**Kick-off: 9 g class digital micro servo**

We sell servos online to builders of model cars, aircraft and small robots. Returns are mostly stripped teeth, burnt motors and torn leads. We need a servo that survives its users. Plan for 300,000 a year at no more than $2.50 ex works.

"9 g" names the size class. Ours may weigh up to 14 g with its lead, and stand up to 35 mm high over the output.

It must fit what customers own:
- a panel cut-out of 23 x 12.5 mm, with 2 mm screws 27.2 mm apart
- horns with a 21-tooth, 4.8 mm spline and an M2.5 screw
- a three-pin receiver header (2.54 mm pitch, 0.64 mm square pins, supply in the middle), 150 mm away
- 4.8 to 6 V, and command pulses of 0.5 to 2.5 ms every 20 ms

Performance:
- 180 degrees of travel, and 60 degrees in 0.12 s at 4.8 V without load
- 0.177 N m at stall on 6 V, drawing no more than 4 W
- on 6 V, move 1.4 kg at 10 mm radius for 8 s at a time, and hold 0.6 kg there indefinitely
- no more than 2 degrees of free play at the horn

Abuse: users press horns on with 50 N. They turn them by hand past the end of travel, as hard as the servo itself can push. They leave them stalled and tug the lead. The servo travels in a bag in a padded envelope, so it must survive a 1 m drop. Air reaches 45 °C. It is not sold as waterproof.

Buyers distrust claims about what is inside, so they should be able to see the mechanism without opening the servo.

The maker moulds small parts from plastic and metal powder. Its powder press fills no wall under 1.5 mm, and assembly is by hand.

## Design

**What the horn asks of the motor**

The cut-out is 12.5 mm wide. After two 1 mm walls and some clearance, about 10 mm is left for a motor. A brushed flat-sided motor of 10 x 8 x 12 mm fits. A coreless one would be quicker to respond, but the $2.50 aim rules it out.

The winding has about 8 ohms, and bridge and lead add 1.4. On 6 V that gives 6 / 9.4 = 0.64 A and 1.01 mN m at stall. With an assumed 61% gear efficiency, 0.177 N m needs 177 / (1.01 x 0.61) = 287:1.

Stall on a 10 mm horn is also a side load of 18 N. The output needs a real bearing, not only a torque path.

**Folding 288:1 into the body**

An in-line planetary train would put everything in one column: floor and board 4 mm, motor 12, deck 1.1, four stages about 10, potentiometer 3.5, bearing 2 and spline 3.7. That is 36 mm against a limit of 35, with many more gears to assemble. Spur gears on separate lines would set motor and output 5.5 + 3 x 5.9 = 23.2 mm apart, longer than the cut-out.

I fold the spur train back and forth between two lines 5.9 mm apart. The first and third gears turn on a fixed pin. The second turns on the output's line, under the output gear. The stages are 10:51, 12:47, 10:38 and 10:38, which make 288:1.

Three stages would need 6.6:1 each. In wheels of the same diameter the last module would fall from 0.25 to about 0.145, and tooth load per section would rise by about 70%.

**Teeth that outlast a stall**

At stall the last mesh carries 177 / 4.67 = 38 N. On a 2 mm face of module 0.25 that is 38 / (2 x 0.25) = 76 MPa before the tooth's form roughly triples it. Acetal yields near 65 MPa, so plastic gears would strip. The gears are 42CrMo4 steel, which yields above 600 MPa as sintered.

Cutting them is awkward: a hob needs run-out where each pinion meets its wheel, so every compound gear would become two pieces. Pressed powder would be cheap, but the pinions have 0.3 to 0.5 mm between bore and tooth root, and the press needs 1.5. I have the powder injection moulded, each gear in one piece. After sintering only the bores are sized, and the output gear is also tapped. Leaving out case hardening and tooth grinding serves the price and costs flank life.

**Keeping the output upright**

The output gear's 4.96 mm journal runs in a 5.0 mm bore in the top cover. The engaged length is only about 1.75 mm, so alone it would let the gear tilt by 0.04 / 1.75, or 1.3 degrees. A 1.43 mm shaft pressed into the gear therefore runs down to a second bearing in the deck.

Gear and horn forces put about 15 N on that lower bearing, 7.6 mm below the gear. The moment is 114 N mm, and on a section modulus of 0.287 mm3 it gives 400 MPa. Hardened 420 stainless carries this: it yields above 1,000 MPa. The top bearing sees about 38 + 18 = 56 N, or 56 / (4.96 x 1.75) = 6.5 MPa. The plastic bears 65, but its wear is still to be worked out. I accept plain plastic bearings there, because ball races would work against the price.

The fixed gear pin is 1.13 mm hardened steel, held in deck and cover. Held only in the deck, it would see 38 N on a 6.8 mm lever, about 1,800 MPa. With both ends held it sees about 290.

**Keeping hands away from the sensor**

The potentiometer lies under the deck on the output's line. If its own shaft carried the horn, every horn pressed on would load its track. Here the shaft has a flat that slides in the rotor. The output floats 0.1 mm each way and the rotor 0.2, so no more than the flat's sliding friction, about 2 N, reaches it.

A push goes through the second gear and its hub into the deck: 50 N on 2.15 mm2, or 23 MPa. A pull lands on the cover's bearing boss.

The controller works over 90 degrees each way. At 100 degrees a dog on the output gear lands on a rib in the cover. At stall torque that is 48 N on 1.3 mm2, or 36 MPa, and the plastic bears 65.

**A case to see through**

Aluminium would add about 3.6 g to a case of about 2.4 g, taking the servo past 14 g, and would hide the gears. Clear acrylic or polystyrene is too brittle for drops and thread-forming screws. I use the clear grade of ABS with a smoke tint.

Two halves split lengthwise would cut through every bearing. I stack three pieces instead, with seams at 7.0 and 17.1 mm, so every bore is whole and lies along the mould's opening. Walls are mostly 0.8 to 1.1 mm with 0.55 degrees of draft. Only the two bearings are sized after moulding.

Two 1.2 x 20 mm screws on one diagonal clamp the stack, and pegs locate the other corners. That halves the screwdriving of a four-screw case.

**Board and lead**

The 0.8 mm board lies under the motor, soldered directly to the motor's tags and the potentiometer's legs, so neither needs wires. The controller tracks motor heat. Once the current exceeds its steady limit, a third of stall, it allows about 16 J in the winding and then falls back to that limit.

The 180 mm lead is soldered through the board. It leaves by a notch where a tongue on the middle case squeezes the 1.2 mm cores to 0.95 mm, so a tug reaches the case first.

**Order of assembly and service**

1. Press the pinion on the motor. Push motor and potentiometer into the middle case from below, then solder the board with its lead.
2. Press in the gear pin and stack the first, second and third gears, greased.
3. Press shaft and output gear together on the bench. Lower them in, turn until the flat finds the potentiometer, and mesh at mid-travel, which a lug under the wheel marks.
4. Fit the top cover, then the bottom cover and screws. Test, then label.

For service, two screws free both covers, and the gears, except the motor's pinion, lift out by hand.

**Check against the brief**

- **Cut-out:** missed in one respect. The body with labels is 22.8 x 12.3 mm and fits, but the 1.2 mm lead leaves at the end and cannot pass beside it. The panel needs a relief about 4 mm wide and 1.2 mm deep, which customers' panels lack. Before release the lead's outlet must be recessed, so that the lead passes the panel within the body's outline. At 1.2 mm deep, the recess takes the whole 1 mm end wall there, and with it the lead's grip. The tongue can't just move inward, because the potentiometer goes in from below and passes 0.4 mm behind the recess. A new grip that withstands a tug has to be worked out first. The model doesn't have this recess yet.
- **Screws, horn, header, supply and pulses:** the first three are met, by holes 27.2 mm apart, a 21-tooth 4.8 mm spline tapped M2.5, and a 2.54 mm plug with supply in the middle. The 180 mm lead covers the 150 mm reach. The board is specified for the supply and pulses, but not yet tested.
- **Height:** met, 31.7 mm of 35.
- **Mass:** about 12 g by estimate, to be weighed.
- **Travel:** met, 180 degrees with 10 spare at each end.
- **Speed:** 24,000 rpm / 288 gives 0.12 s at full speed, and the start from rest adds to it: missed. A lower ratio costs torque and a faster winding costs power, and changing both together only trades one for the other. Before release the gears or motor must lose less to friction, so that a lower ratio still gives the torque.
- **Stall torque:** 0.177 N m by calculation, with no margin. To be tested.
- **Power:** 6 x 0.64 = 3.8 W by calculation, with the electronics under 0.1 W more. The margin is within the winding's likely tolerance, so this is to be tested.
- **1.4 kg for 8 s:** needs 0.137 N m and 0.50 A. The winding then makes 2 W, which spends 16 J in 8 s. To be tested. On 4.8 V stall is only 0.142 N m, so little is spare.
- **0.6 kg held at 45 °C:** the case should warm by 14 K, to about 59 °C. To be tested.
- **Free play:** estimated at 1.6 degrees, to be tested.
- **Horn pressed on:** 23 MPa under the hub, which the plastic bears. The deck's bending is to be tested.
- **Turned past the end:** met for a steady push at stall torque. A fast turn into the stop, with the motor's inertia behind it, is to be tested. The rib would begin to crush near 0.32 N m, which a hand on a long horn can reach.
- **Stall, tugged lead and 1 m drop:** to be tested.
- **Visible mechanism:** met. The gears show through the top cover. The side labels cover most of the motor's round sides, but one of its flats shows through the end wall, which has no label.
- **Cost:** not costed, so $2.50 isn't shown. Parts and assembly must be priced at 300,000 a year. Plain bearings, a brushed motor, gear teeth used as sintered and two screws serve it.

The main weakness is flank life. I estimate 850 MPa on the last mesh at the holding torque, so teeth held at full load will wear. The wear, and the play it adds, must be worked out for a service life, which the brief doesn't state. If play passes 2 degrees, the last two gears need hardening. Two case corners are located but not clamped, and nothing is sealed.

design.py (build123d, millimetres) builds the pieces and their assembly, and ends with product, the parts list, where each made piece names the folder of its shop programs. Its other words: bodies: what moves as one, the first standing still; joins: how the copies of a body hold; joints: a tree, each at 0 in the pose drawn; stops: copies that meet at the end of a range; couples: gears, screws, belts and cables; cables: drawn only; order: each copy with the way it comes from, and how far; show: about six seconds of the product at work; yearly: how many are made in a year; spec: the ratings, loads, sizes and flows of such a product; drives: what moves each axis; tools: tool points with their payload. Part 1 of 2:

FILE: design.py
"""9 g digital micro servo with iron gears: 180 degrees, 288:1, 0.177 N m at 6 V."""
from math import acos, cos, degrees, pi, radians, sin, sqrt, tan
from typing import NamedTuple

from build123d import *


UP = (Align.CENTER, Align.CENTER, Align.MIN)
DOWN = (Align.CENTER, Align.CENTER, Align.MAX)


class Teeth(NamedTuple):
    count: int
    module: float
    shift: float
    addendum: float = 1.0

    @property
    def pitch_r(self):
        return self.count * self.module / 2


# Gear train: four spur stages, each a pinion and the wheel that it drives
PRESSURE_ANGLE = 20
DEDENDUM, ROOT_ROUND, THINNING = 1.25, 0.5, 0.06  # in modules; with the bearings' play, thinning leaves 1.6 degrees of backlash at the horn
PINION_ADDENDUM = 0.9  # shortened, which leaves a land on the tips
WHEEL_ADDENDUM = 0.85  # of the third and output wheels: shortened, so that their tips clear the pinions' round roots
MOTOR_PINION, FIRST_WHEEL = Teeth(10, 0.18, 0.5, PINION_ADDENDUM), Teeth(51, 0.18, -0.5)
FIRST_PINION, SECOND_WHEEL = Teeth(12, 0.2, 0.5, PINION_ADDENDUM), Teeth(47, 0.2, -0.5)
SECOND_PINION, THIRD_WHEEL = Teeth(10, 0.25, 0.42, PINION_ADDENDUM), Teeth(38, 0.25, -0.79, WHEEL_ADDENDUM)  # shifted to share the second stage's centres
THIRD_PINION, OUTPUT_WHEEL = SECOND_PINION, THIRD_WHEEL

# The three shaft lines
OUTPUT_X = 5.3
PIN_X = OUTPUT_X - SECOND_WHEEL.pitch_r - FIRST_PINION.pitch_r
MOTOR_X = PIN_X - FIRST_WHEEL.pitch_r - MOTOR_PINION.pitch_r

# Heights above the underside
LOWER_SEAM, UPPER_SEAM, TAB_TOP, SHOULDER, TOWER_TOP, SPLINE_TOP = 7.0, 17.1, 19.4, 23.8, 28.1, 31.7
FIRST_Z, SECOND_Z, THIRD_Z, OUTPUT_Z = 17.7, 19.4, 21.3, 23.4  # undersides of the wheels
FIRST_FACE, SECOND_FACE, THIRD_FACE, OUTPUT_FACE = 1.0, 1.4, 1.25, 2.0
END_FLOAT = 0.05  # between steel faces that run on each other
CASE_FLOAT = 0.1  # between each end of a gear stack and the case

# Case; with its labels it is 22.8 x 12.3, and drops into a panel cut-out of 23 x 12.5
COVER_L, COVER_W = 22.6, 12.0
CASE_L, CASE_W = 22.8, 12.2  # at the lower seam
CORNER_R, EDGE_R, FOOT_R, WALL, COVER_WALL, DRAFT = 0.9, 0.3, 0.35, 1.0, 1.1, 0.55
FLOOR, DECK, ROOF = 1.1, 1.1, 1.0
ROOM_CORNER_R, ROOM_EDGE_R = 0.4, 0.25
LEAD_IN, SEAT_LEAD_IN = 0.3, 0.15
FLOOR_PRINT_D, FLOOR_PRINT_X, FLOOR_PRINT_Y, FLOOR_PRINT_H = 2.0, 6.7, 2.6, 0.1  # ejector prints inside the bottom cover
POST_X, POST_Y, POST_R = 10.15, 4.85, 1.15
PEG_AT = [(-POST_X, POST_Y), (POST_X, -POST_Y)]
PEG_D, PEG_H, PEG_HOLE_D, PEG_HOLE_DEPTH, PEG_CHAMFER = 1.0, 1.1, 1.1, 1.3, 0.2  # short, for walls that fill

# Case screws; all their holes are cored
SCREW_X, SCREW_Y = 9.95, 4.65
SCREW_AT = [(-SCREW_X, -SCREW_Y), (SCREW_X, SCREW_Y)]
SCREW_D, SCREW_L, SCREW_THREAD_L, SCREW_PITCH = 1.2, 20, 6, 0.4
SCREW_HEAD_D, SCREW_HEAD_H = 1.8, 0.75
CROSS_L, CROSS_TIP_L, CROSS_W, CROSS_FLOOR = 1.2, 0.4, 0.25, 0.2  # Phillips 00 recess
SCREW_SEAT, SCREW_CLEAR_D, SCREW_PILOT_D, SCREW_PILOT_TOP = 1.45, 1.3, 1.0, 22.2
SCREW_GROOVE_D, HEAD_RECESS_R = 1.5, 1.05

# Mounting tabs, for 2 mm screws
TAB_SPAN, TAB_W, TAB_CORNER_R, TAB_EDGE_R = 32.1, 11.8, 1.0, 0.2
MOUNT_PITCH, MOUNT_HOLE_D, MOUNT_SLOT_W = 27.2, 2.7, 1.4
TAB_POCKET_DEPTH, TAB_RIM, TAB_RING_D, TAB_RIB_W = 1.2, 1.1, 4.8, 2.4
EJECTOR_D, EJECTOR_X, EJECTOR_Y, EJECTOR_DEPTH = 1.8, 13.1, 3.6, 0.05

# Gear tower
TOWER_D, LOBE_D, TOWER_BLEND_R = 11.85, 5.5, 0.8  # as wide as the cover, for a wall that fills
WHEEL_ROOM_D, LOBE_ROOM_D = 10.1, 3.7  # 0.15 or more clear of the teeth
BEARING_BOSS_D, BEARING_BOSS_Z, BEARING_D = 6.6, 26.1, 5.0  # the bore is reamed, like the sensor shaft's in the deck, to hold its play
PIN_BOSS_D, PIN_BOSS_Z = 3.9, 25.7  # the boss joins the lobe's wall, with no slit between
DOME_X, DOME_D, DOME_H = -6.6, 3.0, 0.8

# Labels
FILM = 0.05
SIDE_LABEL_L, SIDE_LABEL_W, SIDE_LABEL_R = 21.5, 10.0, 0.6
TOP_LABEL_X, TOP_LABEL_L, TOP_LABEL_W, TOP_LABEL_R = -7.65, 5.1, 8.6, 0.9
RECESS_MARGIN, RECESS_DEPTH, RECESS_PAD = 0.3, 0.1, 0.2

# Output
TRAVEL = 90  # each way from the middle
HORN_R = 10  # the lever on which the loads are rated
SPLINE_D, SPLINE_ROOT_D, SPLINE_TEETH = 4.8, 4.45, 21  # the 21-tooth horn spline of micro servos
HORN_THREAD_D, HORN_CORE_D, HORN_MOUTH_D = 2.5, 2.05, 3.0  # M2.5 horn screw
HORN_THREAD_DEPTH, HORN_HOLE_DEPTH = 4.0, 5.4
JOURNAL_D = 4.96
THRUST_COLLAR_D = 5.7  # wider than the journal, so that a pull on the horn bears on the boss
LUG_INNER_R, LUG_OUTER_R, LUG_SPAN, LUG_H = 2.6, 4.0, 32, 1.2  # under the wheel: it marks mid-travel, and at the stops is still 10 degrees clear of the third wheel
DIMPLE_INNER_R, DIMPLE_OUTER_R, DIMPLE_DEPTH = 3.1, 3.75, 0.3  # cores out the wheel over the lug
LAND_D, LAND_H, BORE_CHAMFER = 2.0, 0.1, 0.1  # a thrust land on each pinion

# End stops: a dog on the output wheel, behind the journal, lands flat on one of two ribs in the tower.
# At stall that is 48 N on 1.3 mm2, or 36 MPa; ABS bears 65 in compression
STOP_ANGLE = 100  # each way from the middle
DOG_AT, DOG_SPAN, DOG_OUTER_R, STOP_RIB_SPAN = 90, 80, 4.2, 20
DOG_SIDE_GAP, DOG_END_GAP = 0.1, 0.15

# Gear pin: it is shut in between two blind seats, 0.01 tight in the deck and size on size in the cover
RUNNING_PLAY = 0.02  # of ground pin and shaft in their reamed bores
PIN_BORE, PIN_GRIP, PIN_HEADROOM = 1.15, 0.01, 0.2
PIN_D, PIN_L, PIN_Z, PIN_CHAMFER = PIN_BORE - RUNNING_PLAY, 13, 14.2, 0.1
PIN_SEAT_D, PIN_PAD_D = PIN_D - PIN_GRIP, 2.4

# Sensor shaft: a plain pin, round wherever it bends. Stall on a 10 mm horn bends it with 114 N mm, or 400 MPa; the rated torque with 130 MPa
SHAFT_BORE, SHAFT_GRIP = 1.45, 0.02
SHAFT_D, SHAFT_L, SHAFT_Z = SHAFT_BORE - RUNNING_PLAY, 15, 11.2
SHAFT_SEAT_D = SHAFT_D - SHAFT_GRIP  # pressed 2.8 deep into the output gear
SHAFT_FLAT, SHAFT_FLAT_L, SHAFT_POINT = 0.45, 4.0, 0.3  # below its bearing: a flat this far from the axis, which slides in the potentiometer

# Second gear's hub: a push on the horn goes through it into the deck, 50 N on 2.1 mm2
HUB_D = 2.2
HUB_SOCKET_D, HUB_SOCKET_DEPTH = 2.4, 0.6  # holds the gear in place until the shaft is through it
HUB_L = SECOND_Z - END_FLOAT - UPPER_SEAM + HUB_SOCKET_DEPTH

# Motor: flat-sided can of the M10 size
MOTOR_D, MOTOR_FLATS, MOTOR_L, MOTOR_CAP_H = 10, 8, 12, 0.9
MOTOR_NOSE_D, MOTOR_NOSE_H, MOTOR_TAIL_D, MOTOR_TAIL_H = 3.6, 0.7, 3.0, 0.9
MOTOR_KEY_W, MOTOR_KEY_H, MOTOR_KEY_R, MOTOR_CAN_WALL, MOTOR_EDGE_R = 1.2, 1.3, 0.4, 0.5, 0.4
MOTOR_SHAFT_D, MOTOR_SHAFT_L, MOTOR_BUSH_PLAY = 0.8, 3.1, 0.02
MOTOR_TAG_Y, MOTOR_TAG_W, MOTOR_TAG_T, MOTOR_TAG_L = 3.3, 0.7, 0.2, 1.5
PINION_Z, PINION_FACE, PINION_GRIP = 17.1, 2.0, 0.015
PINION_BORE = MOTOR_SHAFT_D - PINION_GRIP  # reamed, and pressed on the motor's shaft
MOTOR_TOP = UPPER_SEAM - DECK
MOTOR_Z = MOTOR_TOP - MOTOR_L

# Potentiometer, and the pockets under the deck
POT_W, POT_CORNER, POT_H = 9.0, 1.8, 3.5
POT_ROTOR_D, POT_ROTOR_H, POT_DISC_D, POT_DISC_Z, POT_DISC_T = 3.0, 3.0, 6.2, 0.7, 0.6
POT_FLOAT = 2 * CASE_FLOAT  # the rotor's, each way, on its sprung wiper: twice the output's
FINGER_W, FINGER_SLIT, FINGER_PAD_H, FINGER_PRELOAD = 1.0, 0.25, 0.7, 0.04  # presses the flat with 4 N: no backlash, and it slides at 2 N
HOOK_W, HOOK_T, HOOK_SLIT, HOOK_ROOT = 2.0, 0.45, 0.45, 0.5  # two hooks latch the body in the deck
BARB, BARB_H, BARB_Z = 0.4, 0.75, 16.3
DECK_BOSS_D, DECK_RIB_W, DECK_RIB_H = 3.8, 1.0, 0.9
POT_TOP = MOTOR_TOP - DECK_RIB_H
POT_Z = POT_TOP - POT_H
LEG_X, LEG_PITCH, LEG_W, LEG_T, LEG_TIP_Z = -1.1, 2.0, 0.5, 0.3, 2.1
POCKET_DEPTH, POCKET_PLAY = 3.6, 0.1
CRUSH_RIB_D, CRUSH, CRUSH_RIB_PITCH = 0.8, 0.08, 4.0  # round ribs, whose crests the part flattens by CRUSH, and more as they close with the draft
CORING_D, CORING_Y = 1.6, 3.9

# Control board
BOARD_X0, BOARD_X1, BOARD_W, BOARD_T, BOARD_CORNER = -9.6, 7.5, 9.4, 0.8, 1.5
BOARD_Z = MOTOR_Z - BOARD_T
TAIL_HOLE_D, TAG_HOLE_D, LEG_HOLE_D, WIRE_HOLE_D = 3.2, 0.9, 0.7, 0.7
WIRE_X, WIRE_PITCH = 6.3, 1.5
LEDGE_L, LEDGE_W, LEDGE_Y, LEDGE_GAP = 1.4, 1.1, 1.8, 0.15  # two ribs under the board keep the motor from backing out

# Lead, 180 long, and its plug
CORE_D, CORE_PITCH, CONDUCTOR_D, LEAD_Z = 1.2, 1.25, 0.4, 5.4
NOTCH_W, TONGUE_W, PINCH = 3.9, 3.6, 0.25  # the tongue squeezes the cores' insulation by a fifth
# Its way from the notch, in plan: (length, 0) runs straight and (radius, angle) turns left; then the height at the end
LEAD_WAY = [(5, 90, LEAD_Z), (16, 0, 4.6), (12, 90, 3.9), (6.4, 0, 3.7), (7.5, 810, CORE_D / 2), (9, 0, CORE_D / 2), (5, 90, 1.2)]
PLUG_L, PLUG_W, PLUG_H, PLUG_BEVEL, PLUG_PITCH = 14, 7.9, 2.6, 0.6, 2.54  # JR servo plug for 0.64 square pins
PLUG_MOUTH, WINDOW_W, WINDOW_L, WINDOW_AT = 1.0, 1.4, 3.0, 8.5
CONTACT_W, CONTACT_L, CONTACT_SET_BACK, SOCKET_W, SOCKET_L = 1.6, 11, 2.0, 0.7, 6
PLUG_X, PLUG_Y = -2.2, 11.5


def polar(r, angle):
    return r * cos(radians(angle)), r * sin(radians(angle))


def level(z):
    return Plane.XY.offset(z)


def gear_outline(teeth):
    """Involute teeth with round roots, one of them on +x."""
    alpha, m = radians(PRESSURE_ANGLE), teeth.module
    base_r = teeth.pitch_r * cos(alpha)
    tip_r = teeth.pitch_r + m * (teeth.addendum + teeth.shift)
    root_r = teeth.pitch_r - m * (DEDENDUM - teeth.shift)
    thickness = m * (pi / 2 + 2 * teeth.shift * tan(alpha) - THINNING)
    foot_r = max(base_r, root_r + m * ROOT_ROUND)

    def half_angle(r):
        roll = acos(base_r / r)
        return degrees(thickness / (2 * teeth.pitch_r) + tan(alpha) - alpha - tan(roll) + roll)

    flank = [(r, half_angle(r)) for r in (foot_r, foot_r + 0.45 * (tip_r - foot_r), tip_r)]
    foot, tip, step = flank[0][1], flank[-1][1], 360 / teeth.count
    with BuildSketch() as outline:
        with BuildLine():
            for at in (step * i for i in range(teeth.count)):
                for side in (-1, 1):
                    ThreePointArc(*[polar(r, at + side * angle) for r, angle in flank])
                ThreePointArc(polar(tip_r, at - tip), polar(tip_r, at), polar(tip_r, at + tip))
                ThreePointArc(polar(foot_r, at + foot), polar(root_r, at + step / 2), polar(foot_r, at + step - foot))
        make_face()
    return outline.sketch


def meshing_turn(pinion, wheel, wheel_turn, toward):
    """The angle at which a pinion stands in mesh with its wheel; it lies in the direction toward from that wheel."""
    return (toward + 180 + (180 - (wheel_turn - toward) * wheel.count) / pinion.count) % 360


def spline_outline():
    """Round-topped serrations."""
    step = 360 / SPLINE_TEETH
    with BuildSketch() as outline:
        with BuildLine():
            for at in (step * i for i in range(SPLINE_TEETH)):
                ThreePointArc(polar(SPLINE_ROOT_D / 2, at - step / 2), polar(SPLINE_D / 2, at), polar(SPLINE_ROOT_D / 2, at + step / 2))
        make_face()
    return outline.sketch


def sector_outline(inner_r, outer_r, start, end):
    with BuildSketch() as outline:
        with BuildLine():
            for r in (inner_r, outer_r):
                ThreePointArc(polar(r, start), polar(r, (start + end) / 2), polar(r, end))
            for angle in (start, end):
                Line(polar(inner_r, angle), polar(outer_r, angle))
        make_face()
    return outline.sketch


def rounded_outline(length, width, radius):
    with BuildSketch() as outline:
        RectangleRounded(length, width, radius)
    return outline.sketch


def room_outline(length, width, wall, posts):
    """The inside of a case piece, between its corner posts."""
    with BuildSketch() as outline:
        Rectangle(length - 2 * wall, width - 2 * wall)
        with Locations(*posts):
            Circle(POST_R, mode=Mode.SUBTRACT)
        fillet([v for v in outline.vertices() if abs(v.X) > length / 2 - wall - 0.01 or abs(v.Y) > width / 2 - wall - 0.01], ROOM_CORNER_R)
    return outline.sketch


def tower_outline(diameter, lobe, blend):
    """A circle round the output with a lobe over the gear pin."""
    with BuildSketch() as outline:
        with Locations((OUTPUT_X, 0)):
            Circle(diameter / 2)
        with Locations(((OUTPUT_X + PIN_X) / 2, 0)):
            SlotCenterToCenter(OUTPUT_X - PIN_X, lobe)
        fillet([v for v in outline.vertices() if PIN_X + 0.1 < v.X < OUTPUT_X], blend)
    return outline.sketch


def motor_outline(grow=0.0):
    with BuildSketch() as outline:
        Circle(MOTOR_D / 2 + grow)
        Rectangle(MOTOR_FLATS + 2 * grow, 2 * MOTOR_D, mode=Mode.INTERSECT)
    return outline.sketch


def pot_outline(grow=0.0):
    with BuildSketch() as outline:
        Rectangle(POT_W + 2 * grow, POT_W + 2 * grow)
        chamfer(outline.vertices(), POT_CORNER + grow * (2 - sqrt(2)))
    return outline.sketch


def drafted(outline, base, end, edge_r=0.0):
    """The outline raised from the height base to the height end, narrowing by the mould's draft, with that end's edge rounded."""
    way = 1 if end > base else -1
    with BuildPart() as body:
        with BuildSketch(level(base)):
            add(outline)
        extrude(amount=end - base)
        draft(body.faces().filter_by(Plane.XY, reverse=True), level(base), way * DRAFT)
        if edge_r:
            fillet(body.faces().sort_by(Axis.Z)[-1 if way > 0 else 0].edges(), edge_r)
    return body.part


def screw_grooves(end):
    """The two screws' ways along the corners, from the lower seam to the height end."""
    with BuildPart() as grooves:
        with BuildSketch(level(LOWER_SEAM)):
            with Locations(*SCREW_AT):
                Circle(SCREW_GROOVE_D / 2)
        extrude(amount=end - LOWER_SEAM, taper=DRAFT)
    return grooves.part


def peg():
    with BuildPart() as part:
        Cylinder(PEG_D / 2, PEG_H, align=UP)
        chamfer(part.edges().sort_by(Axis.Z)[-1], PEG_CHAMFER)
    return part.part


def peg_hole():
    with BuildPart() as hole:
        Cylinder(PEG_HOLE_D / 2, PEG_HOLE_DEPTH, align=UP)
        Cone(PEG_HOLE_D / 2 + PEG_CHAMFER / 2, PEG_HOLE_D / 2, PEG_CHAMFER, align=UP)
    return hole.part


def make_top_cover(bearing_d=BEARING_D):
    ceiling, tower_ceiling = SHOULDER - WALL, TOWER_TOP - ROOF
    stop_z, stop_face = OUTPUT_Z + OUTPUT_FACE + DOG_END_GAP, STOP_ANGLE + DOG_SPAN / 2
    with BuildPart() as cover:
        # Gear box, then tabs and tower, each blended into it
        add(drafted(rounded_outline(COVER_L, COVER_W, CORNER_R), UPPER_SEAM, SHOULDER, EDGE_R))
        add(drafted(rounded_outline(TAB_SPAN, TAB_W, TAB_CORNER_R), UPPER_SEAM, TAB_TOP, TAB_EDGE_R))
        fillet(cover.edges(Select.NEW).filter_by_position(Axis.Z, UPPER_SEAM + FOOT_R, SHOULDER), FOOT_R)
        add(drafted(tower_outline(TOWER_D, LOBE_D, TOWER_BLEND_R), ceiling, TOWER_TOP, EDGE_R))
        fillet(cover.edges(Select.NEW), FOOT_R)
        # Room for the gears
        add(drafted(room_outline(COVER_L, COVER_W, COVER_WALL, SCREW_AT + PEG_AT), UPPER_SEAM, ceiling, ROOM_EDGE_R), mode=Mode.SUBTRACT)
        add(drafted(tower_outline(WHEEL_ROOM_D, LOBE_ROOM_D, TOWER_BLEND_R), UPPER_SEAM, tower_ceiling, ROOM_EDGE_R), mode=Mode.SUBTRACT)
        # Output bearing
        with Locations((OUTPUT_X, 0, BEARING_BOSS_Z)):
            Cylinder(BEARING_BOSS_D / 2, tower_ceiling - BEARING_BOSS_Z, align=UP)
            Cylinder(bearing_d / 2, TOWER_TOP - BEARING_BOSS_Z, align=UP, mode=Mode.SUBTRACT)
            Cone(BEARING_D / 2 + BORE_CHAMFER, bearing_d / 2, SEAT_LEAD_IN, align=UP, mode=Mode.SUBTRACT)
        # Stop ribs, tied to boss, roof and wall
        with BuildSketch(level(stop_z)):
            with Locations(Location((OUTPUT_X, 0, 0), DOG_AT)):
                for start in (stop_face, -stop_face - STOP_RIB_SPAN):
                    add(sector_outline(THRUST_COLLAR_D / 2 + DOG_SIDE_GAP, (WHEEL_ROOM_D + WALL) / 2, start, start + STOP_RIB_SPAN))
        extrude(amount=tower_ceiling - stop_z)
        # Upper seat of the gear pin, scooped for the dog to pass
        with BuildSketch(level(PIN_BOSS_Z)):
            with Locations((PIN_X, 0)):
                Circle(PIN_BOSS_D / 2)
            with Locations((OUTPUT_X, 0)):
                Circle(DOG_OUTER_R + DOG_END_GAP, mode=Mode.SUBTRACT)
        extrude(amount=tower_ceiling - PIN_BOSS_Z)
        with Locations((PIN_X, 0, PIN_BOSS_Z)):
            Cylinder(PIN_D / 2, PIN_Z + PIN_L + PIN_HEADROOM - PIN_BOSS_Z, align=UP, mode=Mode.SUBTRACT)
            Cone(PIN_D / 2 + BORE_CHAMFER, PIN_D / 2, SEAT_LEAD_IN, align=UP, mode=Mode.SUBTRACT)
        # Label recess, the pad that keeps the wall under it, and the dome
        for z, depth, mode in ((SHOULDER, RECESS_DEPTH, Mode.SUBTRACT), (ceiling, RECESS_PAD, Mode.ADD)):
            with BuildSketch(level(z)):
                with Locations((TOP_LABEL_X, 0)):
                    RectangleRounded(TOP_LABEL_L + 2 * RECESS_MARGIN, TOP_LABEL_W + 2 * RECESS_MARGIN, TOP_LABEL_R + RECESS_MARGIN)
            extrude(amount=-depth, mode=mode)
        with BuildSketch(Plane.XZ):
            with BuildLine():
                TangentArc((DOME_X, ceiling - DOME_H), (DOME_X + DOME_D / 2, ceiling), tangent=(1, 0))
                Polyline((DOME_X + DOME_D / 2, ceiling), (DOME_X, ceiling), (DOME_X, ceiling - DOME_H))
            make_face()
        revolve(axis=Axis((DOME_X, 0, 0), (0, 0, 1)))
        # Walls and pad are scooped round the wheels on the gear pin
        with BuildSketch(level(UPPER_SEAM)):
            with Locations((PIN_X, 0)):
                Circle(WHEEL_ROOM_D / 2)
        extrude(amount=ceiling - UPPER_SEAM, taper=DRAFT, mode=Mode.SUBTRACT)
        # Slotted mounting holes
        with BuildSketch(level(UPPER_SEAM)):
            with PolarLocations(MOUNT_PITCH / 2, 2):
                Circle(MOUNT_HOLE_D / 2)
                Rectangle(TAB_SPAN - MOUNT_PITCH, MOUNT_SLOT_W, align=(Align.MIN, Align.CENTER))
        extrude(amount=TAB_TOP - UPPER_SEAM, mode=Mode.SUBTRACT)
        # Pockets under the tabs, each with an ejector print
        with BuildSketch(level(UPPER_SEAM)):
            with PolarLocations(COVER_L / 2, 2):
                Rectangle((TAB_SPAN - COVER_L) / 2 - TAB_RIM, TAB_W - 2 * TAB_RIM, align=(Align.MIN, Align.CENTER))
            with PolarLocations(MOUNT_PITCH / 2, 2):
                Circle(TAB_RING_D / 2, mode=Mode.SUBTRACT)
            Rectangle(TAB_SPAN, TAB_RIB_W, mode=Mode.SUBTRACT)
        extrude(amount=TAB_POCKET_DEPTH, taper=DRAFT, mode=Mode.SUBTRACT)
        with Locations((0, 0, UPPER_SEAM + TAB_POCKET_DEPTH)):
            with GridLocations(2 * EJECTOR_X, 2 * EJECTOR_Y, 2, 2):
                Cylinder(EJECTOR_D / 2, EJECTOR_DEPTH, align=UP, mode=Mode.SUBTRACT)
        # Holes for the middle case's pegs, and pilot holes for the screws
        with Locations(level(UPPER_SEAM)):
            with Locations(*PEG_AT):
                add(peg_hole(), mode=Mode.SUBTRACT)
            with Locations(*SCREW_AT):
                Cylinder(SCREW_PILOT_D / 2, SCREW_PILOT_TOP - UPPER_SEAM, align=UP, mode=Mode.SUBTRACT)
                Cone(SCREW_CLEAR_D / 2, SCREW_PILOT_D / 2, LEAD_IN, align=UP, mode=Mode.SUBTRACT)
    return cover.part


def hook_windows():
    """The ways through the deck for the potentiometer's two hooks, in plan."""
    with BuildSketch() as windows:
        with Locations((OUTPUT_X, 0)), PolarLocations(POT_W / 2 + POCKET_PLAY / 2, 2, start_angle=90):
            Rectangle(HOOK_T + HOOK_SLIT + POCKET_PLAY, HOOK_W + 2 * POCKET_PLAY, align=(Align.MAX, Align.CENTER))
    return windows.sketch


def make_middle_case(shaft_bore=SHAFT_BORE):
    pocket_z, tongue_z = MOTOR_TOP - POCKET_DEPTH, LEAD_Z + CORE_D / 2 - PINCH
    rib_set_back = CRUSH_RIB_D / 2 - CRUSH
    motor_ribs = GridLocations(MOTOR_FLATS + 2 * rib_set_back, CRUSH_RIB_PITCH, 2, 2).local_locations
    pot_ribs = GridLocations(CRUSH_RIB_PITCH, POT_W + 2 * rib_set_back, 2, 2).local_locations + PolarLocations(POT_W / 2 + rib_set_back, 2).local_locations
    with BuildPart() as case:
        add(drafted(rounded_outline(CASE_L, CASE_W, CORNER_R), LOWER_SEAM, UPPER_SEAM))
        add(drafted(room_outline(CASE_L, CASE_W, WALL, PEG_AT), LOWER_SEAM, pocket_z), mode=Mode.SUBTRACT)
        # Pockets with crush ribs for motor and potentiometer, each open to a screw's groove, and cored out between them
        for x, outline, ribs, (screw_x, screw_y) in zip((MOTOR_X, OUTPUT_X), (motor_outline, pot_outline), (motor_ribs, pot_ribs), SCREW_AT):
            with BuildSketch(mode=Mode.PRIVATE) as pocket:
                with Locations((x, 0)):
                    add(outline(POCKET_PLAY))
                    with Locations(*ribs):
                        Circle(CRUSH_RIB_D / 2, mode=Mode.SUBTRACT)
            add(drafted(pocket.sketch, pocket_z, MOTOR_TOP), mode=Mode.SUBTRACT)
            with BuildSketch(level(pocket_z)):
                with Locations((x, 0)):
                    add(outline(LEAD_IN))
            extrude(amount=2 * LEAD_IN, taper=45, mode=Mode.SUBTRACT)
            with BuildSketch(level(pocket_z)):
                SlotCenterPoint(((x + screw_x) / 2, screw_y / 2), (screw_x, screw_y), SCREW_D)
            extrude(amount=POCKET_DEPTH, taper=DRAFT, mode=Mode.SUBTRACT)
        with BuildSketch(level(pocket_z)):
            with Locations((PIN_X, -CORING_Y), (PIN_X, CORING_Y)):
                Circle(CORING_D / 2)
        extrude(amount=POCKET_DEPTH, taper=DRAFT, mode=Mode.SUBTRACT)
        # Deck: the motor's nose, and the gear pin's pad and seat
        with Locations((MOTOR_X, 0, MOTOR_TOP)):
            Cylinder(MOTOR_NOSE_D / 2, DECK, align=UP, mode=Mode.SUBTRACT)
            Cone(MOTOR_NOSE_D / 2 + SEAT_LEAD_IN, MOTOR_NOSE_D / 2, SEAT_LEAD_IN, align=UP, mode=Mode.SUBTRACT)
        with Locations((PIN_X, 0, FIRST_Z - CASE_FLOAT)):
            Cylinder(PIN_PAD_D / 2, FIRST_Z - CASE_FLOAT - UPPER_SEAM, align=DOWN)
            Cylinder(PIN_SEAT_D / 2, FIRST_Z - CASE_FLOAT - PIN_Z, align=DOWN, mode=Mode.SUBTRACT)
            Cone(PIN_SEAT_D / 2, PIN_SEAT_D / 2 + BORE_CHAMFER, LEAD_IN, align=DOWN, mode=Mode.SUBTRACT)
        # The sensor shaft's bearing, on crossed ribs that seat the potentiometer, and the hub's socket, whose floor takes the thrust
        with BuildSketch(level(POT_TOP)):
            with Locations((OUTPUT_X, 0)):
                Circle(DECK_BOSS_D / 2)
                Rectangle(POT_W + 2 * LEAD_IN, DECK_RIB_W)
                Rectangle(DECK_RIB_W, POT_W - HOOK_T)
        extrude(amount=DECK_RIB_H)
        with Locations((OUTPUT_X, 0, UPPER_SEAM)):
            Cylinder(shaft_bore / 2, UPPER_SEAM - POT_TOP, align=DOWN, mode=Mode.SUBTRACT)
            Cylinder(HUB_SOCKET_D / 2, HUB_SOCKET_DEPTH, align=DOWN, mode=Mode.SUBTRACT)
            Cone(HUB_SOCKET_D / 2, HUB_SOCKET_D / 2 + LEAD_IN, LEAD_IN, align=DOWN, mode=Mode.SUBTRACT)
        # Windows for the hooks, and the rebates in which their barbs catch
        with BuildSketch(level(POT_TOP)):
            add(hook_windows())
        extrude(amount=UPPER_SEAM - POT_TOP, mode=Mode.SUBTRACT)
        with BuildSketch(level(BARB_Z - END_FLOAT)):
            with Locations((OUTPUT_X, 0)), PolarLocations(POT_W / 2, 2, start_angle=90):
                Rectangle(BARB + POCKET_PLAY, HOOK_W + 2 * POCKET_PLAY, align=(Align.MIN, Align.CENTER))
        extrude(amount=DECK, mode=Mode.SUBTRACT)
        # Corners: two screw grooves that go on through the deck, and two pegs with a peg hole below each
        add(screw_grooves(UPPER_SEAM), mode=Mode.SUBTRACT)
        with Locations(level(LOWER_SEAM)), Locations(*PEG_AT):
            add(peg_hole(), mode=Mode.SUBTRACT)
        with Locations(*[(x, y, UPPER_SEAM) for x, y in PEG_AT]):
            add(peg())
        # Tongue that shuts the notch and pinches the lead
        with Locations(((CASE_L - WALL) / 2, 0, tongue_z)):
            Box(WALL, TONGUE_W, LOWER_SEAM - tongue_z, align=UP)
    return case.part


def tub():
    """The bottom cover's outside."""
    return drafted(rounded_outline(CASE_L, CASE_W, CORNER_R), LOWER_SEAM, 0, EDGE_R)


def lead_notch():
    with BuildPart() as notch:
        with Locations((CASE_L / 2, 0, LEAD_Z - CORE_D / 2)):
            Box(3 * WALL, NOTCH_W, LOWER_SEAM, align=UP)
    return notch.part


def make_bottom_cover():
    with BuildPart() as cover:
        add(tub())
        add(drafted(room_outline(CASE_L, CASE_W, WALL, PEG_AT), LOWER_SEAM, FLOOR, ROOM_EDGE_R), mode=Mode.SUBTRACT)
        # Pads over the screw heads, the ribs under the board, and the ejector prints
        with BuildSketch(level(FLOOR)):
            with Locations(*SCREW_AT):
                Circle(HEAD_RECESS_R + WALL)
            Rectangle(CASE_L - WALL, CASE_W - WALL, mode=Mode.INTERSECT)
        extrude(amount=SCREW_SEAT + WALL - FLOOR)
        with BuildSketch(level(FLOOR)):
            with Locations(*[(WALL - CASE_L / 2, side * LEDGE_Y) for side in (-1, 1)]):
                Rectangle(LEDGE_L, LEDGE_W, align=(Align.MIN, Align.CENTER))
        extrude(amount=BOARD_Z - LEDGE_GAP - FLOOR, taper=DRAFT)
        with Locations((0, 0, FLOOR)), GridLocations(2 * FLOOR_PRINT_X, 2 * FLOOR_PRINT_Y, 2, 2):
            Cylinder(FLOOR_PRINT_D / 2, FLOOR_PRINT_H, align=UP)
        # Open corner recesses for the heads, and the screw holes
        with BuildSketch():
            for turn, at in zip((180, 0), SCREW_AT):
                with Locations(Location((*at, 0), turn)), Locations((HEAD_RECESS_R, HEAD_RECESS_R)):
                    RectangleRounded(4 * HEAD_RECESS_R, 4 * HEAD_RECESS_R, HEAD_RECESS_R)
        extrude(amount=SCREW_SEAT, mode=Mode.SUBTRACT)
        add(screw_grooves(SCREW_SEAT + WALL), mode=Mode.SUBTRACT)
        with Locations(level(SCREW_SEAT)), Locations(*SCREW_AT):
            Cylinder(SCREW_CLEAR_D / 2, WALL, align=UP, mode=Mode.SUBTRACT)
        with Locations(*[(x, y, LOWER_SEAM) for x, y in PEG_AT]):
            add(peg())
        add(lead_notch(), mode=Mode.SUBTRACT)
    return cover.part


def compound_gear(wheel, face, pinion, height):
    """A wheel on z = 0 with its pinion above it, before the bore."""
    with BuildPart() as gear:
        with BuildSketch():
            add(gear_outline(wheel))
        extrude(amount=face)
        with BuildSketch(level(face)):
            add(gear_outline(pinion))
        extrude(amount=height - LAND_H - face)
        Cylinder(LAND_D / 2, height, align=UP)
    return gear.part


def chamfered_bore(d, length):
    """A bore from z = 0 up, with its lead-in there."""
    with BuildPart() as bore:
        Cylinder(d / 2, length, align=UP)
        Cone(d / 2 + BORE_CHAMFER, d / 2, BORE_CHAMFER, align=UP)
    return bore.part


def make_first_gear(bore=PIN_BORE):
    height = THIRD_Z - END_FLOAT - FIRST_Z
    with BuildPart() as gear:
        add(compound_gear(FIRST_WHEEL, FIRST_FACE, FIRST_PINION, height))
        add(chamfered_bore(bore, height), mode=Mode.SUBTRACT)
    return gear.part


def make_second_gear(bore=SHAFT_BORE):
    height = OUTPUT_Z - END_FLOAT - SECOND_Z
    with BuildPart() as gear:
        add(compound_gear(SECOND_WHEEL, SECOND_FACE, SECOND_PINION, height))
        Cylinder(HUB_D / 2, HUB_L, align=DOWN)
        # The shaft enters from above
        with Locations(Location((0, 0, height), (180, 0, 0))):
            add(chamfered_bore(bore, height + HUB_L), mode=Mode.SUBTRACT)
    return gear.part


def make_third_gear(bore=PIN_BORE):
    height = PIN_BOSS_Z - CASE_FLOAT - THIRD_Z
    with BuildPart() as gear:
        add(compound_gear(THIRD_WHEEL, THIRD_FACE, THIRD_PINION, height))
        add(chamfered_bore(bore, height), mode=Mode.SUBTRACT)
    return gear.part


def make_output_gear(bore=SHAFT_SEAT_D, tapped=True):
    collar_top, journal_top, top = BEARING_BOSS_Z - CASE_FLOAT - OUTPUT_Z, TOWER_TOP - CASE_FLOAT - OUTPUT_Z, SPLINE_TOP - OUTPUT_Z
    dog_top, dog_ends = TOWER_TOP - ROOF - DOG_END_GAP - OUTPUT_Z, (DOG_AT - DOG_SPAN / 2, DOG_AT + DOG_SPAN / 2)
    with BuildPart() as gear:
        with BuildSketch():
            add(gear_outline(OUTPUT_WHEEL))
        extrude(amount=OUTPUT_FACE)
        Cylinder(THRUST_COLLAR_D / 2, collar_top, align=UP)
        Cylinder(JOURNAL_D / 2, journal_top, align=UP)
        with BuildSketch(level(journal_top)):
            add(spline_outline())
        extrude(amount=top - journal_top)
        # Stop dog: it stands round the cover's boss, on a foot that reaches in to the collar
        for inner_r, height in ((BEARING_BOSS_D / 2 + DOG_SIDE_GAP, dog_top), (JOURNAL_D / 2, collar_top)):
            with BuildSketch():
                add(sector_outline(inner_r, DOG_OUTER_R, *dog_ends))
            extrude(amount=height)
        # Lug, and the dimple over it
        with BuildSketch():
            add(sector_outline(LUG_INNER_R, LUG_OUTER_R, -LUG_SPAN / 2, LUG_SPAN / 2))
        extrude(amount=-LUG_H)
        with BuildSketch(level(OUTPUT_FACE)):
            add(sector_outline(DIMPLE_INNER_R, DIMPLE_OUTER_R, -LUG_SPAN / 2, LUG_SPAN / 2))
        extrude(amount=-DIMPLE_DEPTH, mode=Mode.SUBTRACT)
        # Reamed seat of the sensor shaft
        add(chamfered_bore(bore, top), mode=Mode.SUBTRACT)
        # Hole for the horn screw
        with Locations((0, 0, top)):
            Cylinder(HORN_CORE_D / 2, HORN_HOLE_DEPTH, align=DOWN, mode=Mode.SUBTRACT)
            Cone(HORN_CORE_D / 2, HORN_MOUTH_D / 2, (HORN_MOUTH_D - HORN_CORE_D) / 2, align=DOWN, mode=Mode.SUBTRACT)
            if tapped:
                Cylinder(HORN_THREAD_D / 2, HORN_THREAD_DEPTH, align=DOWN, mode=Mode.SUBTRACT)
    return gear.part


def make_motor_pinion(bore=PINION_BORE):
    with BuildPart() as pinion:
        with BuildSketch():
            add(gear_outline(MOTOR_PINION))
        extrude(amount=PINION_FACE)
        add(chamfered_bore(bore, PINION_FACE), mode=Mode.SUBTRACT)
    return pinion.part


def make_gear_pin():
    with BuildPart() as pin:
        Cylinder(PIN_D / 2, PIN_L, align=UP)
        chamfer(pin.edges().filter_by(GeomType.CIRCLE), PIN_CHAMFER)
    return pin.part


def make_sensor_shaft():
    with BuildPart() as shaft:
        Cylinder(SHAFT_D / 2, SHAFT_L, align=UP)
        chamfer(shaft.edges().sort_by(Axis.Z)[-1], PIN_CHAMFER)
        # The point is deeper than the flat, and leads it in
        chamfer(shaft.edges().sort_by(Axis.Z)[0], SHAFT_POINT)
        with Locations((SHAFT_FLAT + SHAFT_D / 2, 0, 0)):
            Box(SHAFT_D, 2 * SHAFT_D, SHAFT_FLAT_L, align=UP, mode=Mode.SUBTRACT)
    return shaft.part


def make_board():
    with BuildPart() as board:
        with BuildSketch() as outline:
            with Locations((BOARD_X0, 0)):
                Rectangle(BOARD_X1 - BOARD_X0, BOARD_W, align=(Align.MIN, Align.CENTER))
            chamfer(outline.vertices().group_by(Axis.X)[0], BOARD_CORNER)
            with Locations((MOTOR_X, 0)):
                Circle(TAIL_HOLE_D / 2, mode=Mode.SUBTRACT)
            for x, pitch, count, hole in ((MOTOR_X, 2 * MOTOR_TAG_Y, 2, TAG_HOLE_D), (LEG_X, LEG_PITCH, 3, LEG_HOLE_D), (WIRE_X, WIRE_PITCH, 3, WIRE_HOLE_D)):
                with Locations((x, 0)), GridLocations(0, pitch, 1, count):
                    Circle(hole / 2, mode=Mode.SUBTRACT)
        extrude(amount=BOARD_T)
    return board.part


def make_side_label():
    with BuildPart() as label:
        with BuildSketch():
            RectangleRounded(SIDE_LABEL_L, SIDE_LABEL_W, SIDE_LABEL_R)
        extrude(amount=FILM)
    return label.part


def make_top_label():
    with BuildPart() as label:
        with BuildSketch():
            RectangleRounded(TOP_LABEL_L, TOP_LABEL_W, TOP_LABEL_R)
        extrude(amount=FILM)
    return label.part


# Bought parts

def motor_keys():
    """The end cap's two keys, which rise into notches of the can."""
    with BuildPart() as keys:
        with BuildSketch(Plane.XZ) as profile:
            Rectangle(MOTOR_FLATS / 2, MOTOR_CAP_H, align=(Align.CENTER, Align.MIN))
            Rectangle(MOTOR_KEY_W, MOTOR_CAP_H + MOTOR_KEY_H, align=(Align.CENTER, Align.MIN))
            fillet(profile.vertices().group_by(Axis.Y)[1].sort_by(Axis.X)[1:3], MOTOR_KEY_R)
        extrude(amount=MOTOR_D, both=True)
        with BuildSketch():
            Circle(MOTOR_D / 2)
            Circle(MOTOR_D / 2 - MOTOR_CAN_WALL, mode=Mode.SUBTRACT)
        extrude(amount=MOTOR_L, mode=Mode.INTERSECT)
    return keys.part


def make_motor_can():
    with BuildPart() as can:
        with BuildSketch(level(MOTOR_CAP_H)):
            add(motor_outline())
        extrude(amount=MOTOR_L - MOTOR_CAP_H)
        fillet(can.edges().group_by(Axis.Z)[-1], MOTOR_EDGE_R)
        with Locations((0, 0, MOTOR_L)):
            Cylinder(MOTOR_NOSE_D / 2, MOTOR_NOSE_H, align=UP)
        add(motor_keys(), mode=Mode.SUBTRACT)
        Cylinder(MOTOR_SHAFT_D / 2 + MOTOR_BUSH_PLAY, MOTOR_L + MOTOR_NOSE_H, align=UP, mode=Mode.SUBTRACT)
    return can.part


def make_motor_cap():
    with BuildPart() as cap:
        extrude(motor_outline(), amount=MOTOR_CAP_H)
        add(motor_keys())
        Cylinder(MOTOR_TAIL_D / 2, MOTOR_TAIL_H, align=DOWN)
    return cap.part


def make_motor_tag():
    with BuildPart() as tag:
        Box(MOTOR_TAG_W, MOTOR_TAG_T, MOTOR_TAG_L, align=DOWN)
    return tag.part


def make_motor_rotor():
    with BuildPart() as rotor:
        with Locations((0, 0, MOTOR_CAP_H + END_FLOAT)):
            Cylinder(MOTOR_SHAFT_D / 2, MOTOR_L + MOTOR_SHAFT_L - MOTOR_CAP_H - END_FLOAT, align=UP)
        chamfer(rotor.edges().sort_by(Axis.Z)[-1], PIN_CHAMFER)
    return rotor.part


def make_pot_body():
    side, barb_z = POT_W / 2, BARB_Z - POT_Z
    with BuildPart() as body:
        extrude(pot_outline(), amount=POT_H)
        Cylinder(POT_ROTOR_D / 2 + END_FLOAT, POT_H, align=UP, mode=Mode.SUBTRACT)
        with Locations((0, 0, POT_DISC_Z - POT_FLOAT)):
            Cylinder(POT_DISC_D / 2 + POT_FLOAT, POT_DISC_T + 2 * POT_FLOAT, align=UP, mode=Mode.SUBTRACT)
        # Two hooks, each in a recess into which it bends
        with Locations((0, 0, HOOK_ROOT)), PolarLocations(side, 2, start_angle=90):
            Box(HOOK_T + HOOK_SLIT, HOOK_W + 2 * FINGER_SLIT, POT_H, align=(Align.MAX, Align.CENTER, Align.MIN), mode=Mode.SUBTRACT)
        with BuildSketch(Plane.YZ):
            Polygon((side - HOOK_T, 0), (side, 0), (side, barb_z), (side + BARB, barb_z), (side, barb_z + BARB_H),
                    (side - HOOK_T, barb_z + BARB_H), align=None)
            mirror(about=Plane.YZ)
        extrude(amount=HOOK_W / 2, both=True)
    return body.part


def make_pot_rotor():
    foot, top, root = (POT_H - POT_ROTOR_H) / 2, (POT_H + POT_ROTOR_H) / 2, POT_DISC_Z + POT_DISC_T
    with BuildPart() as rotor:
        with Locations((0, 0, foot)):
            Cylinder(POT_ROTOR_D / 2, POT_ROTOR_H, align=UP)
        # The disc that carries the wiper
        with Locations((0, 0, POT_DISC_Z)):
            Cylinder(POT_DISC_D / 2, POT_DISC_T, align=UP)
        # A D hole in which the shaft slides
        with BuildSketch():
            Circle(SHAFT_BORE / 2)
            with Locations((SHAFT_FLAT + RUNNING_PLAY, 0)):
                Rectangle(SHAFT_BORE, SHAFT_BORE, align=(Align.MIN, Align.CENTER), mode=Mode.SUBTRACT)
        extrude(amount=POT_H, mode=Mode.SUBTRACT)
        # Its flat side is slit free as a finger, whose pad presses on the shaft's flat
        with Locations((SHAFT_FLAT - FINGER_PRELOAD, 0, top)):
            Box(FINGER_SLIT, FINGER_W, FINGER_PAD_H, align=(Align.MIN, Align.CENTER, Align.MAX))
        with Locations((0, 0, root)), GridLocations(0, FINGER_W + FINGER_SLIT, 1, 2):
            Box(POT_ROTOR_D, FINGER_SLIT, POT_H, align=(Align.MIN, Align.CENTER, Align.MIN), mode=Mode.SUBTRACT)
        with Locations((0, 0, top)):
            Cone(SHAFT_FLAT - FINGER_PRELOAD, SHAFT_BORE / 2 + SEAT_LEAD_IN, LEAD_IN, align=DOWN, mode=Mode.SUBTRACT)
    return rotor.part


def make_pot_leg():
    reach, drop = OUTPUT_X - POT_W / 2 - LEG_X, POT_Z - LEG_TIP_Z
    with BuildPart() as leg:
        with BuildSketch(Plane.XZ):
            with BuildLine():
                FilletPolyline((reach, LEG_T / 2), (0, LEG_T / 2), (0, -drop), radius=2 * LEG_T)
            trace(line_width=LEG_T)
        extrude(amount=LEG_W / 2, both=True)
    return leg.part


def make_case_screw():
    with BuildPart() as screw:
        Cylinder(SCREW_HEAD_D / 2, SCREW_HEAD_H, align=UP)
        fillet(screw.edges().sort_by(Axis.Z)[-1], SCREW_HEAD_H / 2)
        Cylinder(SCREW_D / 2, SCREW_L, align=DOWN)
        chamfer(screw.edges().sort_by(Axis.Z)[0], SCREW_PITCH)
        # Cross recess
        for turn in (0, 90):
            with BuildSketch(Plane.XZ.rotated((0, 0, turn))):
                Polygon((-CROSS_L / 2, SCREW_HEAD_H), (-CROSS_TIP_L / 2, CROSS_FLOOR), (CROSS_TIP_L / 2, CROSS_FLOOR),
                        (CROSS_L / 2, SCREW_HEAD_H), align=None)
            extrude(amount=CROSS_W / 2, both=True, mode=Mode.SUBTRACT)
    return screw.part


def make_plug_housing():
    """Lies on z = 0; the cores enter at y = 0."""
    with BuildPart() as housing:
        Box(PLUG_W, PLUG_L, PLUG_H, align=(Align.CENTER, Align.MIN, Align.MIN))
        chamfer(housing.edges().filter_by(Axis.Y).group_by(Axis.Z)[0], PLUG_BEVEL)
        with Locations((0, 0, PLUG_H / 2)), GridLocations(PLUG_PITCH, 0, 3, 1):
            Box(CONTACT_W, CONTACT_SET_BACK + CONTACT_L, CONTACT_W, align=(Align.CENTER, Align.MIN, Align.CENTER), mode=Mode.SUBTRACT)
            Box(PLUG_MOUTH, PLUG_L, PLUG_MOUTH, align=(Align.CENTER, Align.MIN, Align.CENTER), mode=Mode.SUBTRACT)
            with Locations((0, WINDOW_AT, 0)):  # latch windows
                Box(WINDOW_W, WINDOW_L, PLUG_H, align=UP, mode=Mode.SUBTRACT)
    return housing.part


def make_plug_contact():
    with BuildPart() as contact:
        Box(CONTACT_W, CONTACT_L, CONTACT_W, align=(Align.CENTER, Align.MIN, Align.CENTER))
        with Locations((0, CONTACT_L, 0)):
            Box(SOCKET_W, SOCKET_L, SOCKET_W, align=(Align.CENTER, Align.MAX, Align.CENTER), mode=Mode.SUBTRACT)
    return contact.part


def lead_route(side):
    """One core of the lead: out through the notch, round a hank behind the case and into the plug."""
    off = side * CORE_PITCH
    at, heading = Vector(CASE_L / 2, 0, LEAD_Z), 0
    points = [((WIRE_X + 3 * CONDUCTOR_D, side * WIRE_PITCH, LEAD_Z), 0), ((at.X - WALL, off, LEAD_Z), 0), ((at.X, off, LEAD_Z), 0)]
    for size, angle, z in LEAD_WAY:
        steps = max(angle // 45, 1)
        turn, rise = angle / steps, (z - at.Z) / steps
        chord = 2 * size * sin(radians(turn / 2)) if angle else size
        for _ in range(steps):
            at += Vector(*polar(chord, heading + turn / 2), rise)
            heading += turn
            points.append((tuple(at + Vector(*polar(off, heading + 90))), heading))
    # The cores fan out to the plug's pitch
    points[-1:] = [((x, PLUG_Y + side * PLUG_PITCH, PLUG_H / 2), 0) for x in (PLUG_X, PLUG_X + CONTACT_SET_BACK)]
    return [["case", [round(v, 2) for v in point], [round(v, 2) for v in (*polar(1, way), 0)]] for point, way in points]

def conductor_route(side):
    """The stripped end of a core, soldered through the board."""
    y = side * WIRE_PITCH
    return [["case", [WIRE_X, y, BOARD_Z], [0, 0, 1]],
            ["case", [WIRE_X, y, LEAD_Z - 3 * CONDUCTOR_D], [0, 0, 1]],
            ["case", [WIRE_X + 3 * CONDUCTOR_D, y, LEAD_Z], [1, 0, 0]]]


if __name__ == "__main__":
    label_z = (LOWER_SEAM + UPPER_SEAM) / 2
    label_y = CASE_W / 2 - (label_z - LOWER_SEAM) * tan(radians(DRAFT))
    motor, pot = Location((MOTOR_X, 0, MOTOR_Z)), Location((OUTPUT_X, 0, POT_Z))
    side_label, screw, tag, leg, contact = make_side_label(), make_case_screw(), make_motor_tag(), make_pot_leg(), make_plug_contact()
    plug = Location((PLUG_X, PLUG_Y, 0), -90)
    third_turn = meshing_turn(THIRD_PINION, OUTPUT_WHEEL, 0, 180)
    second_turn = meshing_turn(SECOND_PINION, THIRD_WHEEL, third_turn, 0)
    first_turn = meshing_turn(FIRST_PINION, SECOND_WHEEL, second_turn, 180)
    motor_turn = meshing_turn(MOTOR_PINION, FIRST_WHEEL, first_turn, 180)
    assembly = Compound(children=[
        Location((0, 0, 0)) * make_middle_case(),  # Middle case-1
        Location((0, 0, 0)) * make_top_cover(),  # Top cover-1
        Location((0, 0, 0)) * make_bottom_cover(),  # Bottom cover-1
        *[Location((x, y, SCREW_SEAT), (180, 0, 0)) * screw for x, y in SCREW_AT],  # Case screw
        motor * make_motor_can(),  # Motor can-1
        motor * make_motor_cap(),  # Motor end cap-1
        *[Location((MOTOR_X, side * MOTOR_TAG_Y, MOTOR_Z)) * tag for side in (-1, 1)],  # Motor tag
        motor * make_motor_rotor(),  # Motor rotor-1
        Location((MOTOR_X, 0, PINION_Z), motor_turn) * make_motor_pinion(),  # Motor pinion-1
        Location((PIN_X, 0, PIN_Z)) * make_gear_pin(),  # Gear pin-1
        Location((PIN_X, 0, FIRST_Z), first_turn) * make_first_gear(),  # First gear-1
        Location((OUTPUT_X, 0, SECOND_Z), second_turn) * make_second_gear(),  # Second gear-1
        Location((PIN_X, 0, THIRD_Z), third_turn) * make_third_gear(),  # Third gear-1
        Location((OUTPUT_X, 0, OUTPUT_Z)) * make_output_gear(),  # Output gear-1
        Location((OUTPUT_X, 0, SHAFT_Z)) * make_sensor_shaft(),  # Sensor shaft-1
        pot * make_pot_body(),  # Potentiometer body-1
        pot * make_pot_rotor(),  # Potentiometer rotor-1
        *[Location((LEG_X, side * LEG_PITCH, POT_Z)) * leg for side in (-1, 0, 1)],  # Potentiometer leg
        Location((0, 0, BOARD_Z)) * make_board(),  # Control board-1
        *[Location((0, side * label_y, label_z), (-side * (90 - DRAFT), 0, 0)) * side_label for side in (-1, 1)],  # Side label
        Location((TOP_LABEL_X, 0, SHOULDER - RECESS_DEPTH)) * make_top_label(),  # Top label-1
        plug * make_plug_housing(),  # Plug housing-1
        *[plug * Location((-side * PLUG_PITCH, CONTACT_SET_BACK, PLUG_H / 2)) * contact for side in (-1, 0, 1)],  # Plug contact
    ])

CASE_PLASTIC = "ABS"  # the clear grade, MABS, with a smoke tint
CASE_FINISH = "#63401f smoked clear plastic"
GEAR_FINISH = "grey steel"
# Low-alloy iron powder that leaves the sintering furnace at about 30 HRC; after that only the bores are sized.
# The die press fills no wall under 1.5, so the powder is injection moulded
GEAR_STEEL = "alloy steel 42CrMo4"
MOTOR = "brushed DC motor M10, 10 x 8 x 12, 6 V, 32000 rpm, 1.2 mN m and 0.75 A at stall"
POT = "servo potentiometer 9 mm, 5k linear over 240 deg, snap-in, hollow rotor with a sprung D hole, without end stops"
PLUG = "JR servo plug, 3 way, 2.54 mm, 6 V 3 A, crimped on a 180 mm lead of 28 AWG"
MOTOR_COPIES = ["Motor can-1", "Motor end cap-1", "Motor tag-1", "Motor tag-2", "Motor rotor-1"]
POT_LEGS = ["Potentiometer leg-1", "Potentiometer leg-2", "Potentiometer leg-3"]
ABOVE, BELOW = [0, 0, 1], [0, 0, -1]

product = {
    "name": "9 g digital micro servo",
    "yearly": 300000,
    "pieces": {
        "Top cover": {"folder": "top_cover", "material": CASE_PLASTIC, "finish": CASE_FINISH},
        "Middle case": {"folder": "middle_case", "material": CASE_PLASTIC, "finish": CASE_FINISH},
        "Bottom cover": {"folder": "bottom_cover", "material": CASE_PLASTIC, "finish": CASE_FINISH},
        "Motor pinion": {"folder": "motor_pinion", "material": GEAR_STEEL, "finish": GEAR_FINISH},
        "First gear": {"folder": "first_gear", "material": GEAR_STEEL, "finish": GEAR_FINISH},
        "Second gear": {"folder": "second_gear", "material": GEAR_STEEL, "finish": GEAR_FINISH},
        "Third gear": {"folder": "third_gear", "material": GEAR_STEEL, "finish": GEAR_FINISH},
        "Output gear": {"folder": "output_gear", "material": GEAR_STEEL, "finish": GEAR_FINISH},
        "Gear pin": {"folder": "gear_pin", "material": "bearing steel 100Cr6", "finish": "steel"},
        "Sensor shaft": {"folder": "sensor_shaft", "material": "stainless steel 420", "finish": "stainless steel"},
        "Control board": {"folder": "control_board", "material": "FR4", "finish": "green"},
        "Side label": {"folder": "side_label", "material": "PET", "finish": "black plastic"},
        "Top label": {"folder": "top_label", "material": "PET", "finish": "#e62a2e plastic"},
        "Case screw": {"bought": "thread-forming pan head screw 1.2 x 20, Phillips 00, nickel plated", "material": "steel", "finish": "nickel", "grams": 0.18,
                       "threads": [{"male": True, "d": SCREW_D, "pitch": -SCREW_PITCH, "from": [0, 0, SCREW_THREAD_L - SCREW_L], "to": [0, 0, -SCREW_L]}]},
        "Motor can": {"bought": MOTOR, "material": "steel", "finish": "nickel", "grams": 3.3},
        "Motor end cap": {"bought": MOTOR, "material": "PA6", "finish": "black plastic", "grams": 0.18},
        "Motor tag": {"bought": MOTOR, "material": "brass", "finish": "tin", "grams": 0.002},
        "Motor rotor": {"bought": MOTOR, "material": "steel", "finish": "steel", "grams": 0.06},
        "Potentiometer body": {"bought": POT, "material": "PBT-GF30", "finish": "#58b060 plastic", "grams": 0.5},
        "Potentiometer rotor": {"bought": POT, "material": "acetal (POM)", "finish": "black plastic", "grams": 0.07},
        "Potentiometer leg": {"bought": POT, "material": "brass", "finish": "tin", "grams": 0.015},
        "Plug housing": {"bought": PLUG, "material": "PA6", "finish": "black plastic", "grams": 0.25},
        "Plug contact": {"bought": PLUG, "material": "brass", "finish": "gold", "grams": 0.07},
    },
    "bodies": {
        "case": ["Middle case-1"],
        # The potentiometer's rotor is only keyed to the shaft, and takes no thrust
        "output": ["Output gear-1", "Sensor shaft-1", "Potentiometer rotor-1"],
        "third gear": ["Third gear-1"],
        "second gear": ["Second gear-1"],
        "first gear": ["First gear-1"],
        "rotor": ["Motor rotor-1", "Motor pinion-1"],
    },
    "joins": [
        ["Motor pinion-1", "Motor rotor-1", "press"],
        ["Sensor shaft-1", "Output gear-1", "press"],
        ["Gear pin-1", "Middle case-1", "press"],
        ["Motor can-1", "Middle case-1", "press"],
        ["Potentiometer body-1", "Middle case-1", "press"],
        ["Potentiometer body-1", "Middle case-1", "snap"],
        *[[terminal, "Control board-1", "solder"] for terminal in ("Motor tag-1", "Motor tag-2", *POT_LEGS)],
        ["Side label-1", "Middle case-1", "glue"],
        ["Side label-2", "Middle case-1", "glue"],
        ["Top label-1", "Top cover-1", "glue"],
    ],
    "joints": [
        # The range is the controller's; by hand the output turns on to its stops
        {"name": "output", "type": "hinge", "on": "case", "moves": "output", "at": [OUTPUT_X, 0, BEARING_BOSS_Z], "axis": ABOVE, "range": [-TRAVEL, TRAVEL]},
        {"name": "third gear", "type": "hinge", "on": "case", "moves": "third gear", "at": [PIN_X, 0, THIRD_Z], "axis": ABOVE},
        # The second gear runs on the sensor shaft, which turns with the output; its angle is counted from the case
        {"name": "second gear", "type": "hinge", "on": "case", "moves": "second gear", "at": [OUTPUT_X, 0, SECOND_Z], "axis": ABOVE},
        {"name": "first gear", "type": "hinge", "on": "case", "moves": "first gear", "at": [PIN_X, 0, FIRST_Z], "axis": ABOVE},
        {"name": "rotor", "type": "hinge", "on": "case", "moves": "rotor", "at": [MOTOR_X, 0, MOTOR_TOP], "axis": ABOVE},
    ],
    "stops": [{"joint": "output", "at": way * STOP_ANGLE, "between": ["Output gear-1", "Top cover-1"]} for way in (-1, 1)],
    "couples": [
        {"follows": "third gear", "drive": "output", "ratio": -OUTPUT_WHEEL.count / THIRD_PINION.count, "between": ["Third gear-1", "Output gear-1"]},
        {"follows": "second gear", "drive": "third gear", "ratio": -THIRD_WHEEL.count / SECOND_PINION.count, "between": ["Second gear-1", "Third gear-1"]},
        {"follows": "first gear", "drive": "second gear", "ratio": -SECOND_WHEEL.count / FIRST_PINION.count, "between": ["First gear-1", "Second gear-1"]},
        {"follows": "rotor", "drive": "first gear", "ratio": -FIRST_WHEEL.count / MOTOR_PINION.count, "between": ["Motor pinion-1", "First gear-1"]},
    ],
    # Bridge and lead add 1.4 ohms to the motor's 8, so 6 V drives 0.64 A: 1.01 mN m x 288 x 0.61 = 0.177 N m.
    # At 4.8 V the motor runs at 24000 rpm, which is 0.12 s for 60 degrees.
    # Peak is that stall torque. Rated is the third of it that is held for good: 0.21 A and 0.4 W, which warm the case by 14 K.
    # Above it the controller counts the motor's heat, and falls back to that third after 5 s of stall (16 J, or 10 K in the motor).
    "drives": [{"joint": "output", "by": ["Motor can-1", "Motor rotor-1"], "rated": 0.059, "peak": 0.177, "speed": 500, "brake": False}],
    # The payload that the servo is sold by, on a horn that the user fits. It is a load to move, for 8 s at a time; 0.6 kg is held for good
    "tools": [{"on": "Output gear-1", "at": [OUTPUT_X + HORN_R, 0, SPLINE_TOP], "payload_kg": 1.4}],
    # Rails: VM, 4.8 to 6 V and 0.7 A at most, from the receiver by the red core, back by the brown one;
    #        +3V3, 5 mA, from regulator U3, for controller U1 and the potentiometer.
    # Motor: H-bridge U2 (0.85 A), by two tags soldered through the board.
    # Potentiometer: U1's analogue input, by three legs soldered through the board.
    # Command: a pulse of 0.5 to 2.5 ms by the orange core, through R1 to U1.
    # There is no brake and no stop button: cutting the supply stops the drive.
    # The three cores are one flat lead, soldered through the board and gripped by the tongue
    "cables": [
        *[{"d": CORE_D, "finish": f"{colour} plastic", "through": lead_route(side)} for side, colour in ((-1, "brown"), (0, "red"), (1, "orange"))],
        *[{"d": CONDUCTOR_D, "finish": "tin", "through": conductor_route(side)} for side in (-1, 0, 1)],
    ],
